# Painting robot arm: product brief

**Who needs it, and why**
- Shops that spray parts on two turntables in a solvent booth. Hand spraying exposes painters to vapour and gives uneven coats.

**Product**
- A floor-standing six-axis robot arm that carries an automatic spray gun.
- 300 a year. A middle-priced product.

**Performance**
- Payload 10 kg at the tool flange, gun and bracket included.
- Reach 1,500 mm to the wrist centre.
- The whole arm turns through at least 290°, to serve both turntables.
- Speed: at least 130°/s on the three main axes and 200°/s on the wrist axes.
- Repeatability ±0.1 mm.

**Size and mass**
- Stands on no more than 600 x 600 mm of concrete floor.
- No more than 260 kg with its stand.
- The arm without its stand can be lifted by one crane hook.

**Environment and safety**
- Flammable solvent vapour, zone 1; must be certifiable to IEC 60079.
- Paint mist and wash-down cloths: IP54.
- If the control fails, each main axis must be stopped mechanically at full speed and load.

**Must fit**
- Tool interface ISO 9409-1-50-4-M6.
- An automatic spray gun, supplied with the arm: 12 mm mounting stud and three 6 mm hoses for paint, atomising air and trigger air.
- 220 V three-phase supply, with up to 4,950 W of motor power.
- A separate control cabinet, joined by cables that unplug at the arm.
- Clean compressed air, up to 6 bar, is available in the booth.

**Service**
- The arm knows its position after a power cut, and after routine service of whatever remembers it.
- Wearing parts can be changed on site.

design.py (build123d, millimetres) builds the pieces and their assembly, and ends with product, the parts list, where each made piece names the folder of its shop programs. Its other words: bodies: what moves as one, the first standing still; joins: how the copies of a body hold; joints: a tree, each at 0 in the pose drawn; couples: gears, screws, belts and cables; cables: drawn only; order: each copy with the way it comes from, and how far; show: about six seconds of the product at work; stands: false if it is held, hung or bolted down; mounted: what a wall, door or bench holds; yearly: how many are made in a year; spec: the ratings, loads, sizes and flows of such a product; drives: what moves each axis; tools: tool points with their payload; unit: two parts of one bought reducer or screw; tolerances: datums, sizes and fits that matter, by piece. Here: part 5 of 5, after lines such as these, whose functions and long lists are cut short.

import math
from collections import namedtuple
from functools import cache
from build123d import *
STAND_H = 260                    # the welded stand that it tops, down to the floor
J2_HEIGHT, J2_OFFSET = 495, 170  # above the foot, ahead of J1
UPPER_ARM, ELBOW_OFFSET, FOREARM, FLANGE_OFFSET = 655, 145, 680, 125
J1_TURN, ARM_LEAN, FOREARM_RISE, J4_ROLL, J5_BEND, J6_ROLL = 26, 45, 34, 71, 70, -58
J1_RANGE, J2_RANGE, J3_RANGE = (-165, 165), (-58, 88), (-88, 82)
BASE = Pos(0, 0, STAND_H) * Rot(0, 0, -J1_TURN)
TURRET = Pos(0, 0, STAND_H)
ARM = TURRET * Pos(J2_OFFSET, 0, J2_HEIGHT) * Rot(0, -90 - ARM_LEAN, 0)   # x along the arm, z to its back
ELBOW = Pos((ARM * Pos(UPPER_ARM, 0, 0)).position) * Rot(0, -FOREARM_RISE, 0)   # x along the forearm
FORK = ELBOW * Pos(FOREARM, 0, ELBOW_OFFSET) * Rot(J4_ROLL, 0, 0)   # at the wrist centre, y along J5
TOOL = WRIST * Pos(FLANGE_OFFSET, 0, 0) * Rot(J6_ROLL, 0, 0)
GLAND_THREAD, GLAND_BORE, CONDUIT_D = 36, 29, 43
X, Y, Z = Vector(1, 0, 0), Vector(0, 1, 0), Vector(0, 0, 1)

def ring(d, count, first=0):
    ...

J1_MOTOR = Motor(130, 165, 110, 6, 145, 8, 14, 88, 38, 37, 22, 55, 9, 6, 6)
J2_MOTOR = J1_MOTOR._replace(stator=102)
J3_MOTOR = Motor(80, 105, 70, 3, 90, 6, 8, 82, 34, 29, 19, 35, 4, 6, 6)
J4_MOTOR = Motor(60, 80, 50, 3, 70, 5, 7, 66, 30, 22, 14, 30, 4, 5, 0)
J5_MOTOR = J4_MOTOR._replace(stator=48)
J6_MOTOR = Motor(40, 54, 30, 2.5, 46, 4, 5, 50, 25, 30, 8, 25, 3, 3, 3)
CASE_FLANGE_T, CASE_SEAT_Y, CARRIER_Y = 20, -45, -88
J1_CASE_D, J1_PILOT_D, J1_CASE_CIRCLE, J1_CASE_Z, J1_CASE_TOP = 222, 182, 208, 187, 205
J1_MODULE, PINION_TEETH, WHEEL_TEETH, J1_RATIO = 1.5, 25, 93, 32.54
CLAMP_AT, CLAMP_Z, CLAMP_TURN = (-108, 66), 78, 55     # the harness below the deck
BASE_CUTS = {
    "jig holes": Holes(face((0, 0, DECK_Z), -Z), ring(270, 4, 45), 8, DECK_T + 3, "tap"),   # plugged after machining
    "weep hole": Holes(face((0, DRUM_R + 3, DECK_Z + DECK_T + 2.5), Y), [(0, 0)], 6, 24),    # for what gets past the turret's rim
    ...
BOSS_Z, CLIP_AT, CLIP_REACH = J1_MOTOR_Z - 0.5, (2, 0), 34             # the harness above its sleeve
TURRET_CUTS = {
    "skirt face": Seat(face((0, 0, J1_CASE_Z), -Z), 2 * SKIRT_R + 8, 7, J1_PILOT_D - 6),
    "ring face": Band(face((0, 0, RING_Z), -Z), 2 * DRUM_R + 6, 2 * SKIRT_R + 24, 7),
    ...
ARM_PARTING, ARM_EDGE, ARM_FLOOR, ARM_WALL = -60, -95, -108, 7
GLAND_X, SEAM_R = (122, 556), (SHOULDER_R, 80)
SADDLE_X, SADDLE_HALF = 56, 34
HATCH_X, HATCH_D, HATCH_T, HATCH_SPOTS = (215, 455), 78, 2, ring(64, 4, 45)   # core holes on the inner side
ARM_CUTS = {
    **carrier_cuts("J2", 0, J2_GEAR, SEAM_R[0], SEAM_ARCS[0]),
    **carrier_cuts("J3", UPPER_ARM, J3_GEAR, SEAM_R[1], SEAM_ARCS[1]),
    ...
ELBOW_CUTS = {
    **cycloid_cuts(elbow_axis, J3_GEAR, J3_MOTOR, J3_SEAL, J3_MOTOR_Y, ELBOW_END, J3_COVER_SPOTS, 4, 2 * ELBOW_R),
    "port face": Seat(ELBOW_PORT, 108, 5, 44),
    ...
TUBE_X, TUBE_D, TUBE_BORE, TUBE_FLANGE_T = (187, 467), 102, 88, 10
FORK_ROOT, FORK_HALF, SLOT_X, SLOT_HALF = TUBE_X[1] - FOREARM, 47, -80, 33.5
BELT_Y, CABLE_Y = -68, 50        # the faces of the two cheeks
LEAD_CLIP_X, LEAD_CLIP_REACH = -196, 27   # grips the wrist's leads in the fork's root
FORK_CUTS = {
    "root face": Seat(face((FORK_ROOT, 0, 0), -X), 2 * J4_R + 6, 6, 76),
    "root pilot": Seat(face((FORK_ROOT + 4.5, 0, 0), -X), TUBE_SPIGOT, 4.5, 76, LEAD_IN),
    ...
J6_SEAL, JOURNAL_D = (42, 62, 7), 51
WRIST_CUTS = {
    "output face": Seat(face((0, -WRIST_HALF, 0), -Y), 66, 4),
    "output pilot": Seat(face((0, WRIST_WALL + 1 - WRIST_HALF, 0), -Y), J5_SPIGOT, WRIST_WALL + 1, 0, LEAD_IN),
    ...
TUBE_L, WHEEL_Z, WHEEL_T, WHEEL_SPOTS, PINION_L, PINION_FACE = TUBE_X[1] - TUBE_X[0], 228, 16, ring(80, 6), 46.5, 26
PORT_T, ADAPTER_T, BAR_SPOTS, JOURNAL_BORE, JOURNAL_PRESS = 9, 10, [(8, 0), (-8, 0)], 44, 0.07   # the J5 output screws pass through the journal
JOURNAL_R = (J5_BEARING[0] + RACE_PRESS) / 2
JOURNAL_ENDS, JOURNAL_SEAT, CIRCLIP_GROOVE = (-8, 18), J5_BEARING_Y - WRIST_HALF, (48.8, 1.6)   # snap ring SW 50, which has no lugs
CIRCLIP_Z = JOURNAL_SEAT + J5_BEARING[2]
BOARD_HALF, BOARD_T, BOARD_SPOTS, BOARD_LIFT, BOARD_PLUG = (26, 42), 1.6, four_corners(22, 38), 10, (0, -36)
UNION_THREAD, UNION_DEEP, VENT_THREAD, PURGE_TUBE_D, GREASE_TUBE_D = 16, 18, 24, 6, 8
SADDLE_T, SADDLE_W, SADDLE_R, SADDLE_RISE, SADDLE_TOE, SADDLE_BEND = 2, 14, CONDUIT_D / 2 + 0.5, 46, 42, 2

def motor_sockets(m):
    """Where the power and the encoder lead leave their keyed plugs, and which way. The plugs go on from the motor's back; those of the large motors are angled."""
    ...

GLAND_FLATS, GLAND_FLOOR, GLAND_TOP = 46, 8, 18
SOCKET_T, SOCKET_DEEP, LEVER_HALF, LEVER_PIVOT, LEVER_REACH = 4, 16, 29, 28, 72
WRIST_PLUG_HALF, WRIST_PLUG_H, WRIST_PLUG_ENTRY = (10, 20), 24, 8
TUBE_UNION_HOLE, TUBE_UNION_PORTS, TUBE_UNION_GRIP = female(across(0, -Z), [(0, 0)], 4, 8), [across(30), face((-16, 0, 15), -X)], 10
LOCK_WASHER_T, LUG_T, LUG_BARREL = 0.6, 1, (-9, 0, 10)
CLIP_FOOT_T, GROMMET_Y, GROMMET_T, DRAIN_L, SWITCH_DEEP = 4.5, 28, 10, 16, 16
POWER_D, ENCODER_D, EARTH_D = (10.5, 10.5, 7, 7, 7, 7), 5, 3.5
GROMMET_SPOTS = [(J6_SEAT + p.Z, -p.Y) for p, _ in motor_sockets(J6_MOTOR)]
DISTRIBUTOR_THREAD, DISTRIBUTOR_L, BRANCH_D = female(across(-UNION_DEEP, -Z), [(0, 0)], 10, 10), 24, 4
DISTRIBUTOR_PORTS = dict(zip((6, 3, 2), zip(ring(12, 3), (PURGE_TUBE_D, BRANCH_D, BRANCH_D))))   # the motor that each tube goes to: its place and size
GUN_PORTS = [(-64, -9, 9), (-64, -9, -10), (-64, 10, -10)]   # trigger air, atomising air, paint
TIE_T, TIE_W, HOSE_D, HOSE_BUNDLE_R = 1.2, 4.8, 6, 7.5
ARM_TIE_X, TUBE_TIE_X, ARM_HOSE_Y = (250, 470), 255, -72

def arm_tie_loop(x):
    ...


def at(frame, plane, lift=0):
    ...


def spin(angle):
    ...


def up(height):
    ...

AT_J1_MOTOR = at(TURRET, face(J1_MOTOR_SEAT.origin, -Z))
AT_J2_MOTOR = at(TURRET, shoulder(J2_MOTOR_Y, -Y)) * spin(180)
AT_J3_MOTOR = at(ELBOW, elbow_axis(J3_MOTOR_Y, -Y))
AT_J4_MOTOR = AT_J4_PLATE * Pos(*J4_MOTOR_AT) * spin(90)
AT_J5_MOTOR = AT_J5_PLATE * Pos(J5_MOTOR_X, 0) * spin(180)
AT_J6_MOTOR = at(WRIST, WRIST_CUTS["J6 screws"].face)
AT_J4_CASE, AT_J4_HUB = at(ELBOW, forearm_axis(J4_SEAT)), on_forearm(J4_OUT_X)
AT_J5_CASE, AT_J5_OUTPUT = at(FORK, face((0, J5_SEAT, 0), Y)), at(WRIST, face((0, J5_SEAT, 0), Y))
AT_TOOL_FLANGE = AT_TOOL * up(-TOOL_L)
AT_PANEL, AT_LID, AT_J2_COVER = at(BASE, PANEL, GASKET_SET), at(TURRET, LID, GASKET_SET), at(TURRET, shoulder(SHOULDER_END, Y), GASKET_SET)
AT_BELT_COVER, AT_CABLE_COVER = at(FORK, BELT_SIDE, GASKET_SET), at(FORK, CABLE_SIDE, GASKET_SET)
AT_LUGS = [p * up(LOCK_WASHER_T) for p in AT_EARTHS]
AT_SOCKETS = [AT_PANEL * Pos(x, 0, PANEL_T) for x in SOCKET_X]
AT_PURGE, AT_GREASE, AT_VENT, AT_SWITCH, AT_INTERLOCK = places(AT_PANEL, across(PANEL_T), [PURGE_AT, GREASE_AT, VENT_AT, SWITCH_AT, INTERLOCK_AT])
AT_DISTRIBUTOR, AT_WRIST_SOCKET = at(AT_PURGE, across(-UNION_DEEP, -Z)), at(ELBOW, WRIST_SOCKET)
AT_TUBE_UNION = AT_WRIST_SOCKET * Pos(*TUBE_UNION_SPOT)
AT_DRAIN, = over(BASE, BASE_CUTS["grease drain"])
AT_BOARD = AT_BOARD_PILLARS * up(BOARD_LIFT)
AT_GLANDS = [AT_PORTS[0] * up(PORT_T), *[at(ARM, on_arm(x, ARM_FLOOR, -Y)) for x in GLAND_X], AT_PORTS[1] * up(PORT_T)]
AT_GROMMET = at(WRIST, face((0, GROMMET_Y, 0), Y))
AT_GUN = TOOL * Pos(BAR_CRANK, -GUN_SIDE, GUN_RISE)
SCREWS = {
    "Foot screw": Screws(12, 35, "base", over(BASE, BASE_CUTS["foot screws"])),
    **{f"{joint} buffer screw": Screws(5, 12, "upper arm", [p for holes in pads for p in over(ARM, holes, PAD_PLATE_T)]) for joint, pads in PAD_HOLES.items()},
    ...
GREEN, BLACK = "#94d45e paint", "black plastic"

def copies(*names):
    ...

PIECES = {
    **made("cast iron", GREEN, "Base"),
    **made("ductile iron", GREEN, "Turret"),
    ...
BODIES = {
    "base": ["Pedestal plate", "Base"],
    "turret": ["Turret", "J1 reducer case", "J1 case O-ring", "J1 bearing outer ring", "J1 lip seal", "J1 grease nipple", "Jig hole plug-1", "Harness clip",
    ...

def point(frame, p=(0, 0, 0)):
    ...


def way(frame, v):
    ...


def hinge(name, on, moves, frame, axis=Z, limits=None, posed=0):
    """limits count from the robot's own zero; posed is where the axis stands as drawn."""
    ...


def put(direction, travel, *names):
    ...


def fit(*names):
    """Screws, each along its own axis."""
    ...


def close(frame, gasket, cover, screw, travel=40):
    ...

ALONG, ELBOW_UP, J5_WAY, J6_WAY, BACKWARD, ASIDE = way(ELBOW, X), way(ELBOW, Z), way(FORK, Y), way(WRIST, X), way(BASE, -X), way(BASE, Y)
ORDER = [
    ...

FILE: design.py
    *close(AT_CABLE_COVER, "Cable gasket", "Cable cover", "Cable cover screw"),
    put(J6_WAY, 15, "@gun bracket"), *fit("Tool screw"), put(way(TOOL, Z), 40, "Spray gun"), *fit("Clamp screw"),
    {"put": copies("Lower hose tie", "Upper hose tie", "Tube hose tie"), "in_place": "tied"},
]


# Cables follow stations: a body, a point and a heading.
def station(body, frame, p, heading):
    return body, point(frame, p), way(frame, heading)


def backward(stations):
    return [(body, p, -heading) for body, p, heading in reversed(stations)]


def beside(stations, u, v, side=Y):
    """The stations of one lead in a bundle, which keeps its place round the bundle's middle."""
    out = []
    for body, p, heading in stations:
        side = (side - heading * side.dot(heading)).normalized() if abs(side.dot(heading)) < 0.99 else last.cross(heading).cross(heading).normalized() * side.dot(heading)
        out.append((body, p + side * u + heading.cross(side) * v, heading))
        last = heading
    return out


def cable(d, finish, *stations):
    return {"d": d, "finish": finish, "through": [[body, p, heading] for body, p, heading in stations]}


def gland_way(k, body, start=0):
    """From inside the casting, out through a conduit fitting."""
    return [station(body, AT_GLANDS[k], (0, 0, z), Z) for z in (start, GLAND_TOP)]


def motor_plug(body, frame, m, k):
    mouth, out = motor_sockets(m)[k]
    return station(body, frame, mouth, -out)


# The conduits flex over 450 at J2 and 435 at J3, on radii of 90 or more through the whole travel. From the saddle on, the shoulder's lies still.
SHOULDER_LOOP = [station("turret", TURRET, (166, -252, 356), (0.89, 0.11, 0.46)), station("upper arm", ARM, (-37, -187, -14), (0.81, 0.57, -0.13)),
                 station("upper arm", ARM, (SADDLE_X, ARM_FLOOR - SADDLE_RISE, 0), X), station("upper arm", ARM, (GLAND_X[0] - 35, ARM_FLOOR - GLAND_TOP - 34, 0), X)]
ELBOW_LOOP = [station("upper arm", ARM, (702, -266, -41), (1, 0.22, 0))]
# The harness is wrapped in a braided sleeve. It twists over 500 between its clamps at J4 and 380 at J5: under 360 degrees a metre.
# At J1 its leads lie loose and greased for 870: a wide spiral under the deck, which winds and unwinds, and the rise through the sleeve.
# They share the turn at 190 degrees a metre, and no lead bends to less than six and a half diameters.
AT_CLAMP = BASE * Pos(*CLAMP_AT, CLAMP_Z) * spin(CLAMP_TURN)
J1_SPIRAL = [((65, 133, 62), (0.88, -0.45, -0.16)), ((142, -10, 22), (0.15, -1, 0.06)), ((75, -105, 22), (-1, -0.18, 0.04)), ((-18, -47, 58), (-0.17, 0.82, 0.54)), ((-1, 3, 134), (0.15, 0.06, 1))]
BASE_WAY = [station("base", BASE, (-165, 4, 86), (1, 0.75, -0.3)), *[station("base", AT_CLAMP, (x, 0, 0), X) for x in (-6, 6)], *[station("base", BASE, *s) for s in J1_SPIRAL],
            *[station("turret", TURRET, (*CLIP_AT, BOSS_Z + z), Z) for z in (-1, 11)]]
INSIDE_ARM = station("upper arm", ARM, (GLAND_X[0] + 29, -80, 0), X)
ARM_WAY = [station("turret", TURRET, (30, -45, 340), (0.2, -1, 0.2)), *gland_way(0, "turret"), *SHOULDER_LOOP, *backward(gland_way(1, "upper arm")),
           INSIDE_ARM, station("upper arm", ARM, (HATCH_X[0] - 8, -96, 0), X), station("upper arm", ARM, (HATCH_X[1] + 14, -96, 0), X),
           station("upper arm", ARM, (GLAND_X[1] - 29, -80, 0), X), *gland_way(2, "upper arm"), *ELBOW_LOOP, *backward(gland_way(3, "elbow")), station("elbow", ELBOW, (25, -60, ELBOW_OFFSET), Y)]
SOCKET_WAY = [station("elbow", ELBOW, (24, 14, 184), (-0.1, 1, 0.35)), station("elbow", AT_WRIST_SOCKET, (WRIST_PLUG_HALF[0], WRIST_PLUG_ENTRY, WRIST_PLUG_H / 2), -X)]
FOREARM_WAY = [station("elbow", AT_WRIST_SOCKET, (WRIST_PLUG_HALF[0], -WRIST_PLUG_ENTRY, 1.5 * WRIST_PLUG_H), X), station("elbow", ELBOW, (72, 0, ELBOW_OFFSET), X),
               *[station("forearm", FORK, (LEAD_CLIP_X + x, 0, 0), X) for x in (-11, 0)]]
# Where each lead lies in the three bundles: (joint, 0) power and brake, (joint, 1) encoder, (joint, "air") purge tube.
BASE_BUNDLE = {(1, 0): (3.7, 1.4), (1, 1): (-10.3, 5.8), (2, 0): (1.7, -9), (2, 1): (-6, -10.3), (2, "air"): (11.3, 5), (3, 0): (-9.9, -0.2), (3, 1): (-10.2, -6.2), (3, "air"): (-7.8, 9.6),
               (4, 0): (9.6, -5.1), (4, 1): (-3.9, -0.4), (5, 0): (-4.1, 5.6), (5, 1): (-5.2, -5.3), (6, 0): (0.6, 10.9), (6, 1): (11.8, 0.5), (6, "air"): (6.9, 9.1), "earth": (-4.7, 11.8)}
ARM_BUNDLE = {(3, 0): (-1.3, 2.1), (3, 1): (1.1, -3.4), (3, "air"): (-2.9, 8.5), (4, 0): (4.8, 5.7), (4, 1): (5.3, -6.6), (5, 0): (-4.9, -5.6), (5, 1): (0.5, -8.4),
              (6, 0): (7.4, -0.9), (6, 1): (-6.4, 5.5), (6, "air"): (-7.9, 0.2), "earth": (0.8, 9.1)}
FOREARM_BUNDLE = {(5, 0): (2.2, -4.1), (5, 1): (5.6, 1), (6, 0): (0.7, 4.6), (6, 1): (-5, 2.6), (6, "air"): (-4.2, -2.9)}
# From the wrist plug on, J6's power and brake run in six single cores and its encoder lines in three screened pairs, thin enough for the turns under the cable cover.
# They are taped together where clip and grommet hold them. Each lead's diameter, and their places round the middle
J6_THIN_LEADS = {(6, 0): (2, ring(4.8, 6)), (6, 1): (1.5, ring(2.4, 3))}


def trunk(lead):
    """As far as a lead runs in the bundles of base and upper arm; the purge tubes join at the clamp."""
    run = [s for stations, bundle in ((BASE_WAY, BASE_BUNDLE), (ARM_WAY, ARM_BUNDLE)) if lead in bundle for s in beside(stations, *bundle[lead])]
    return run[1:] if "air" in lead else run


def parted_in_elbow(lead):
    """The ways of a wrist lead to its socket and on from its plug, or of the purge tube to and from its union."""
    to_socket, onward = (beside(stations, *FOREARM_BUNDLE[lead]) for stations in (SOCKET_WAY, FOREARM_WAY))
    if "air" not in lead:
        return to_socket, onward
    inlet, outlet = ([station("elbow", at(AT_TUBE_UNION, port), (0, 0, z), Z) for z in (-TUBE_UNION_GRIP, 0)] for port in TUBE_UNION_PORTS)
    return backward(inlet), [*outlet, station("elbow", ELBOW, (-14, 24, 138), (0, -1, 0.2)), station("elbow", ELBOW, (12, 0, 143), X), *onward[1:]]


def harnessed(lead, d, finish, start, tail):
    """One cable; where it is parted in the elbow, also the one that goes on from there, or J6's thin leads."""
    if lead in FOREARM_BUNDLE:
        before, after = parted_in_elbow(lead)
        thin, spots = J6_THIN_LEADS.get(lead, (d, [(0, 0)]))
        return [cable(d, finish, start, *trunk(lead), *before), *[cable(thin, finish, *beside([*after, *tail], *spot, way(FORK, Y))) for spot in spots]]
    return [cable(d, finish, start, *trunk(lead), *tail)]


def wrist_loop(k):
    """One loose turn under the cable cover, then down through the grommet."""
    r, low, high = (22.5, 16.3)[k], CABLE_Y + 4.5, CABLE_Y + 12
    turn = [((-122, low, r), X), ((-70, low, r), X), ((-70 + r, low, 0), -Z), ((-70, low, -r), -X), ((-100, low + 2, -r), -X), ((-100 - r, high - 1, 0), Z), ((-100, high, r), X), ((-52, high, r - 6), (1, 0, -0.2))]
    return [*(station("forearm", FORK, *s) for s in turn), station("wrist", AT_GROMMET, (*GROMMET_SPOTS[k], GROMMET_T), -Z)]


def motor_leads(joint, k):
    """The power and brake lead (k = 0) or the encoder lead (k = 1) of one motor, from its socket in the base."""
    side = 1 - 2 * k
    tail = {
        1: [motor_plug("turret", AT_J1_MOTOR, J1_MOTOR, k)],
        2: [station("turret", TURRET, (55, 14 + 5 * side, 400), (0.5, 0.1, 1)), station("turret", TURRET, (96, 76, J2_HEIGHT - 8 * side), Y), motor_plug("turret", AT_J2_MOTOR, J2_MOTOR, k)],
        3: [station("elbow", ELBOW, (50 + 4 * side, -26, 105), (0.4, 0, -1)), station("elbow", ELBOW, (62 + 4 * side, -10, 50), (0, 0.6, -1)), station("elbow", ELBOW, (46, 55, 6 * side), Y),
            motor_plug("elbow", AT_J3_MOTOR, J3_MOTOR, k)],
        4: [station("elbow", ELBOW, (2, 5 * side - 8, 150), (-0.7, 0.7, 0)), motor_plug("elbow", AT_J4_MOTOR, J4_MOTOR, k)],
        5: [motor_plug("forearm", AT_J5_MOTOR, J5_MOTOR, k)],
        6: [*wrist_loop(k), motor_plug("wrist", AT_J6_MOTOR, J6_MOTOR, k)],
    }[joint]
    start = station("base", AT_SOCKETS[k], (0, 43 - 11 * joint, -SOCKET_DEEP), -Z)
    return harnessed((joint, k), (POWER_D[joint - 1], ENCODER_D)[k], ("orange rubber", "black rubber")[k], start, tail)


def purge_tubes(joint):
    """Tied along a motor's leads, and open at the blind end of its room."""
    tail = {
        2: [station("turret", TURRET, (52, 0, 410), (0.4, 0, 1)), station("turret", TURRET, (92, 62, J2_HEIGHT + 22), Y), station("turret", TURRET, (96, 134, J2_HEIGHT + 22), Y),
            station("turret", TURRET, (112, 150, J2_HEIGHT + 22), X)],
        3: [station("elbow", ELBOW, (50, -36, 105), (0.4, 0, -1)), station("elbow", ELBOW, (74, -6, 45), (0, 0.6, -1)), station("elbow", ELBOW, (49, 55, 19), Y), station("elbow", ELBOW, (48, 104, 19), Y),
            station("elbow", ELBOW, (32, 120, 19), -X)],
        6: [station("forearm", FORK, (-125, CABLE_Y + 19, 2), X), station("forearm", FORK, (-30, CABLE_Y + 19, 0), X), *[station("wrist", AT_GROMMET, (0, 0, z), -Z) for z in (GROMMET_T, 0)]],
    }[joint]
    spot, d = DISTRIBUTOR_PORTS[joint]
    return harnessed((joint, "air"), d, "blue plastic", station("base", AT_DISTRIBUTOR, (*spot, DISTRIBUTOR_L), Z), tail)


def earth_lead(k, pin, *between):
    return cable(EARTH_D, "yellow rubber", station("base", AT_SOCKETS[0], (*pin, -SOCKET_DEEP), -Z), *between, station("upper arm" if k == 2 else "base", AT_LUGS[k], LUG_BARREL, -Z))


def interlock_lead(start, pin):
    """A blue pair that bows behind the connector plate to the interlock socket."""
    end = station("base", AT_INTERLOCK, (*pin, -SOCKET_DEEP), Z)
    span = end[1] - start[1]
    return cable(3, "blue rubber", start, ("base", start[1] + span / 2 - BACKWARD * span.length / 2, span.normalized()), end)


def hose(k):
    """From the floor, where it goes on to the pump; the loop that hangs beside the base is the slack for J1."""
    tie_z = [arm_tie_loop(x)[0][0] for x in ARM_TIE_X]
    route = [station("base", TURRET, (-480, -110, HOSE_BUNDLE_R - STAND_H), X), station("base", TURRET, (-310, -128, -60), (0.15, 0, 1)), station("base", TURRET, (-268, -136, 340), Z),
             station("base", TURRET, (-338, -146, 412), -X), station("base", TURRET, (-408, -156, 310), -Z), station("base", TURRET, (-330, -166, 225), X),
             station("turret", TURRET, (-215, -164, 330), (1, 0, 0.8)),
             station("turret", TURRET, (-45, -150, 475), (0.35, 0.2, 1)), *[station("upper arm", ARM, (x, ARM_HOSE_Y, z), X) for x, z in zip(ARM_TIE_X, tie_z)],
             station("upper arm", ARM, (502, -8, 69), (0, 0.7, -1)), station("elbow", ELBOW, (175, 30, -95), (0.8, 0.1, 0.8)), station("elbow", ELBOW, (196, 78, 130), (0, 0, 1)),
             station("elbow", ELBOW, (214, 42, 202), (0.4, -1, 0.35)),
             station("forearm", ELBOW, (TUBE_TIE_X, 0, ELBOW_OFFSET + TUBE_D / 2 + HOSE_BUNDLE_R), X), station("forearm", FORK, (FORK_ROOT, 70, 30), X), station("forearm", FORK, (-110, 81, 39), (1, 0.15, 0))]
    arch = [station("forearm", FORK, (56 + 4 * k, 108 + 22 * k, 25), (1, -0.5, -0.3)), station("tool", TOOL, (-36 + 4 * k, -58 - 7 * k, 74), (0.15, -0.5, -1))]
    return cable(HOSE_D, "clear", *beside(route, *ring(7.2, 3)[k]), *arch, station("tool", AT_GUN, GUN_PORTS[k], X))

# Supply, from the cabinet through the three sockets in the base:
#   220 V three-phase from six servo drives, peak: J1 28 A (two pins a phase), J2 34 A (three), J3 14 A, J4 9 A, J5 5 A, J6 3 A;
#   each in its motor's orange lead, with earth: 4 x 2.5 + 2 x 0.5 mm2 for J1 and J2, 4 x 0.75 + 2 x 0.25 mm2 for the others.
#   24 V, 3 A, from the brake relays: one pair in each orange lead. The stop buttons on pendant and cabinet drop the drives' contactor and these relays.
#   5 V, 1 A and the serial lines of the six encoders: the black leads. 3.2 V, 0.6 mA from either cell of the battery board keeps their turn counts, spliced in behind the encoder socket.
#   This stays live without purge, and is intrinsically safe (Ex ib, IEC 60079-11): each cell has a fuse, 100 ohms and two diodes, and gives 39 mA at most; the encoders' inputs match.
#   Earth: from the power socket to the lugs on connector plate, base and upper arm, and in each orange lead to its motor's frame and the casting that carries it.
#   Fuses, earth-leakage breaker and overload trips are in the cabinet; each motor's thermal protector reports through its encoder's line.
#   8 V, 3 mA, intrinsically safe, from the cabinet's purge controller: the blue pairs to the pressure switch and the outlet valve's flow switch, on a socket of their own, 50 from any other contact.
#   It lets drive, brake and encoder power on only after 5 minutes of proven flow, and drops them when the pressure falls under 0.8 mbar (IEC 60079-2).
# Air: three blue tubes share 60 l/min from the purge fitting: 34 to the wrist body, 15 behind the J2 motor and 11 behind the J3 motor, over twenty times each room in 5 minutes.
# It sweeps the arm's 30 l back along the harness's way to the outlet valve in the base, which keeps the covers under 10 mbar even with 6 bar at the inlet.
# The three hoses bring paint, atomising air and trigger air to the gun.
# Grease: in at the J1 and J2 nipples and the J3 plug, through the reducers, and out at the connector plate and under the two barrels.
# The two conduits are corrugated, and drawn plain
CABLES = [
    *[lead for joint in range(1, 7) for k in (0, 1) for lead in motor_leads(joint, k)],
    cable(3, "red rubber", station("base", AT_BOARD, (*BOARD_PLUG, BOARD_T + 7), Z), station("base", AT_SOCKETS[1], (11, 0, -SOCKET_DEEP), Z)),
    interlock_lead(station("base", AT_SWITCH, (0, -1.5, -SWITCH_DEEP), -Z), (0, -2.5)),
    interlock_lead(station("base", AT_VENT, (0, 10.5, -10), -Z), (0, 2.5)),
    *[tube for joint in DISTRIBUTOR_PORTS for tube in purge_tubes(joint)],
    cable(GREASE_TUBE_D, "white plastic", station("base", AT_DRAIN, (0, 0, DRAIN_L), Z), station("base", BASE, (-95, 14, 46), (-1, 0.4, 0)), station("base", AT_GREASE, (0, 0, -UNION_DEEP), Z)),
    earth_lead(0, (0, -34), station("base", AT_PANEL, (-45, -52, -36), (0.7, -1, 0))),
    earth_lead(1, (-9, -34), station("base", BASE, (-165, -62, 92), (1, 0, -0.3)), station("base", BASE, (-40, -46, 86), X)),
    earth_lead(2, (9, -34), *trunk("earth")[:len(BASE_WAY) + ARM_WAY.index(INSIDE_ARM) + 1]),
    cable(CONDUIT_D, BLACK, *gland_way(0, "turret", GLAND_FLOOR), *SHOULDER_LOOP, *backward(gland_way(1, "upper arm", GLAND_FLOOR))),
    cable(CONDUIT_D, BLACK, *gland_way(2, "upper arm", GLAND_FLOOR), *ELBOW_LOOP, *backward(gland_way(3, "elbow", GLAND_FLOOR))),
    *[hose(k) for k in range(3)],
]


def held_to(size, *seats):
    return [{"at": list(seat.face.from_local_coords((seat.d / 2, 0, seat.rise / 2))), "size": size} for seat in seats]


TOLERANCES = {
    "Base": {"features": held_to("H7", BASE_CUTS["carrier pilot"])},
    "Turret": {"features": held_to("H7", *(TURRET_CUTS[name] for name in ("J1 pilot", "case pilot", "J1 motor pilot", "motor pilot"))) + held_to("H6", TURRET_CUTS["bearing seat"])},
    "Upper arm": {"features": held_to("H7", ARM_CUTS["J2 pilot"], ARM_CUTS["J3 pilot"])},
    "Elbow housing": {"features": held_to("H7", ELBOW_CUTS["case pilot"])},
    "Fork": {"features": held_to("H6", FORK_CUTS["bearing seat"])},
    "Wrist body": {"features": held_to("H6", WRIST_CUTS["journal bore"])},
    "J5 journal": {"features": [{"at": [(JOURNAL_D + JOURNAL_PRESS) / 2, 0, JOURNAL_ENDS[0] / 2], "size": "JS6"}, {"at": [JOURNAL_R, 0, CIRCLIP_Z - 3], "size": "JS6"}]},
}
J3_POSED = 90 - ARM_LEAN - FOREARM_RISE
WORK = {"J1": -45, "J2": 55, "J3": -J3_POSED, "J4": -J4_ROLL, "J5": -10, "J6": -J6_ROLL}
product = {
    "name": "Six-axis painting robot arm",
    "yearly": 300,
    "pieces": PIECES,
    "bodies": {body: copies(*names, *(name for name, s in SCREWS.items() if s.body == body)) for body, names in BODIES.items()},
    # The foot dowel is a drive fit, m6 in H7, and like the diamond pins lies shut in between two blind holes
    "joins": [["Foot dowel-1", "Pedestal plate-1", "press"], ["Foot diamond pin-1", "Pedestal plate-1", "press"], ["Tool diamond pin-1", "Tool flange-1", "press"], ["J5 journal-1", "Wrist body-1", "press"],
              ["J1 bearing inner ring-1", "J1 reducer input-1", "press"], ["J5 bearing inner ring-1", "J5 journal-1", "press"], ["Lead grommet-1", "J5 journal-1", "press"],
              ["Carrier diamond pin-1", "J2 reducer carrier-1", "press"], ["Carrier diamond pin-2", "J3 reducer carrier-1", "press"], ["Tube diamond pin-1", "J4 hub-1", "press"], ["Tube diamond pin-2", "Fork-1", "press"],
              ["Carrier diamond pin-3", "J1 reducer carrier-1", "press"], ["J1 stop pin-1", "Base-1", "press"], ["J1 stop buffer-1", "J1 stop pin-1", "press"],
              *[[part, f"{plate} plate-1", "weld"] for part in copies("Stand column", "Stand gusset") for plate in ("Floor", "Pedestal")], *[[part, "Stand column-1", "weld"] for part in copies("Stand gusset")],
              *[[f"J{k} lip seal-1", f"{housing}-1", "press"] for k, housing in enumerate(("Turret", "Turret", "Elbow housing", "Elbow housing", "Fork", "Wrist body"), 1)],
              ["Spray gun-1", "Gun bracket-1", "clamp"], ["Lower hose tie-1", "Upper arm-1", "tie"], ["Upper hose tie-1", "Upper arm-1", "tie"], ["Tube hose tie-1", "Forearm tube-1", "tie"]],
    # The ranges are the controller's. Buffers stand just beyond both ends of J1, J2 and J3; the wrist has software limits only.
    "joints": [
        hinge("J1", "base", "turret", TURRET * up(J1_CASE_Z), Z, J1_RANGE, J1_TURN),
        hinge("J2", "turret", "upper arm", ARM * Pos(0, CASE_SEAT_Y, 0), Y, J2_RANGE, -ARM_LEAN),
        hinge("J3", "upper arm", "elbow", ELBOW * Pos(0, CASE_SEAT_Y, 0), Y, J3_RANGE, J3_POSED),
        hinge("J4", "elbow", "forearm", AT_J4_HUB, Z, (-175, 175), J4_ROLL),
        hinge("J5", "forearm", "wrist", FORK, Y, (-122.5, 122.5), J5_BEND),
        hinge("J6", "wrist", "tool", AT_TOOL_FLANGE, Z, (-360, 360), J6_ROLL),
        hinge("J1 input", "turret", "J1 input", TURRET * up(WHEEL_Z)), hinge("J1 rotor", "turret", "J1 rotor", AT_J1_MOTOR, -Z),
        hinge("J2 rotor", "turret", "J2 rotor", AT_J2_MOTOR, -Z), hinge("J3 rotor", "elbow", "J3 rotor", AT_J3_MOTOR, -Z),
        hinge("J4 input", "elbow", "J4 input", AT_J4_CASE), hinge("J4 rotor", "elbow", "J4 rotor", AT_J4_MOTOR),
        hinge("J5 input", "forearm", "J5 input", AT_J5_CASE), hinge("J5 rotor", "forearm", "J5 rotor", AT_J5_MOTOR, -Z),
        hinge("J6 rotor", "wrist", "J6 rotor", AT_J6_MOTOR),
    ],
    "couples": [
        {"follows": "J1 input", "drive": "J1", "ratio": J1_RATIO, "between": ["J1 reducer input-1", "J1 reducer carrier-1"], "unit": True},
        {"follows": "J1 rotor", "drive": "J1 input", "ratio": -WHEEL_TEETH / PINION_TEETH, "between": ["J1 pinion-1", "J1 centre gear-1"]},
        {"follows": "J2 rotor", "drive": "J2", "ratio": 121, "between": ["J2 reducer input gear-1", "J2 reducer carrier-1"], "unit": True},
        {"follows": "J3 rotor", "drive": "J3", "ratio": -121, "between": ["J3 reducer input gear-1", "J3 reducer carrier-1"], "unit": True},
        {"follows": "J4 input", "drive": "J4", "ratio": -50, "between": ["J4 wave generator-1", "J4 flexspline-1"], "unit": True},
        {"follows": "J4 rotor", "drive": "J4 input", "between": ["J4 motor pulley-1", "J4 input pulley-1"], "belt": "J4 belt-1"},
        {"follows": "J5 input", "drive": "J5", "ratio": -50, "between": ["J5 wave generator-1", "J5 flexspline-1"], "unit": True},
        {"follows": "J5 rotor", "drive": "J5 input", "between": ["J5 motor pulley-1", "J5 input pulley-1"], "belt": "J5 belt-1"},
        {"follows": "J6 rotor", "drive": "J6", "ratio": -80, "between": ["J6 wave generator-1", "J6 flexspline-1"], "unit": True},
    ],
    # Rated: the motor's torque through the ratio at 80% (cycloidal) or 70% (strain wave), or the reducer's own limit if that is less; peak: the reducer's.
    # With the full load, the controller ramps J2 and J3 over 0.4 s, which keeps the tilt on J4's bearing under its 258 N m.
    "drives": [{"joint": j, "by": [f"{j} motor stator-1", f"{j} motor rotor-1"], "rated": rated, "peak": peak, "speed": speed, "brake": True}
               for j, rated, peak, speed in (("J1", 465, 1225, 148), ("J2", 600, 1500, 148), ("J3", 230, 612, 148), ("J4", 51, 127, 222), ("J5", 33, 73, 222), ("J6", 17.6, 29, 222))],
    "tools": [{"on": "Tool flange-1", "at": point(TOOL), "payload_kg": 10}],
    "cables": CABLES,
    "tolerances": TOLERANCES,
    "order": ORDER,
    "show": [{"move": WORK, "seconds": 1.5},
             {"move": {"J1": 15, "J4": -J4_ROLL - 20, "J6": -J6_ROLL + 50}, "seconds": 1},
             {"move": {"J2": 75, "J3": -J3_POSED - 22, "J5": -4}, "seconds": 0.7},
             {"move": {"J1": -60, "J4": -J4_ROLL + 20, "J6": -J6_ROLL - 50}, "seconds": 1.2},
             {"move": {"J1": 0, "J2": 0, "J3": 0, "J4": 0, "J5": 0, "J6": 0}, "seconds": 1.6}],
    "stands": False,
    "mounted": ["Floor plate-1"],
    "spec": {"grams": 210000, "volts": 220, "watts": 4950, "ip": 54,
             "flows": [{"of": "air", "bar": 0.01, "in": point(AT_PURGE, (0, 0, 15)), "out": point(AT_VENT, (0, 0, 15)), "bore": PURGE_TUBE_D - 2}]},
}
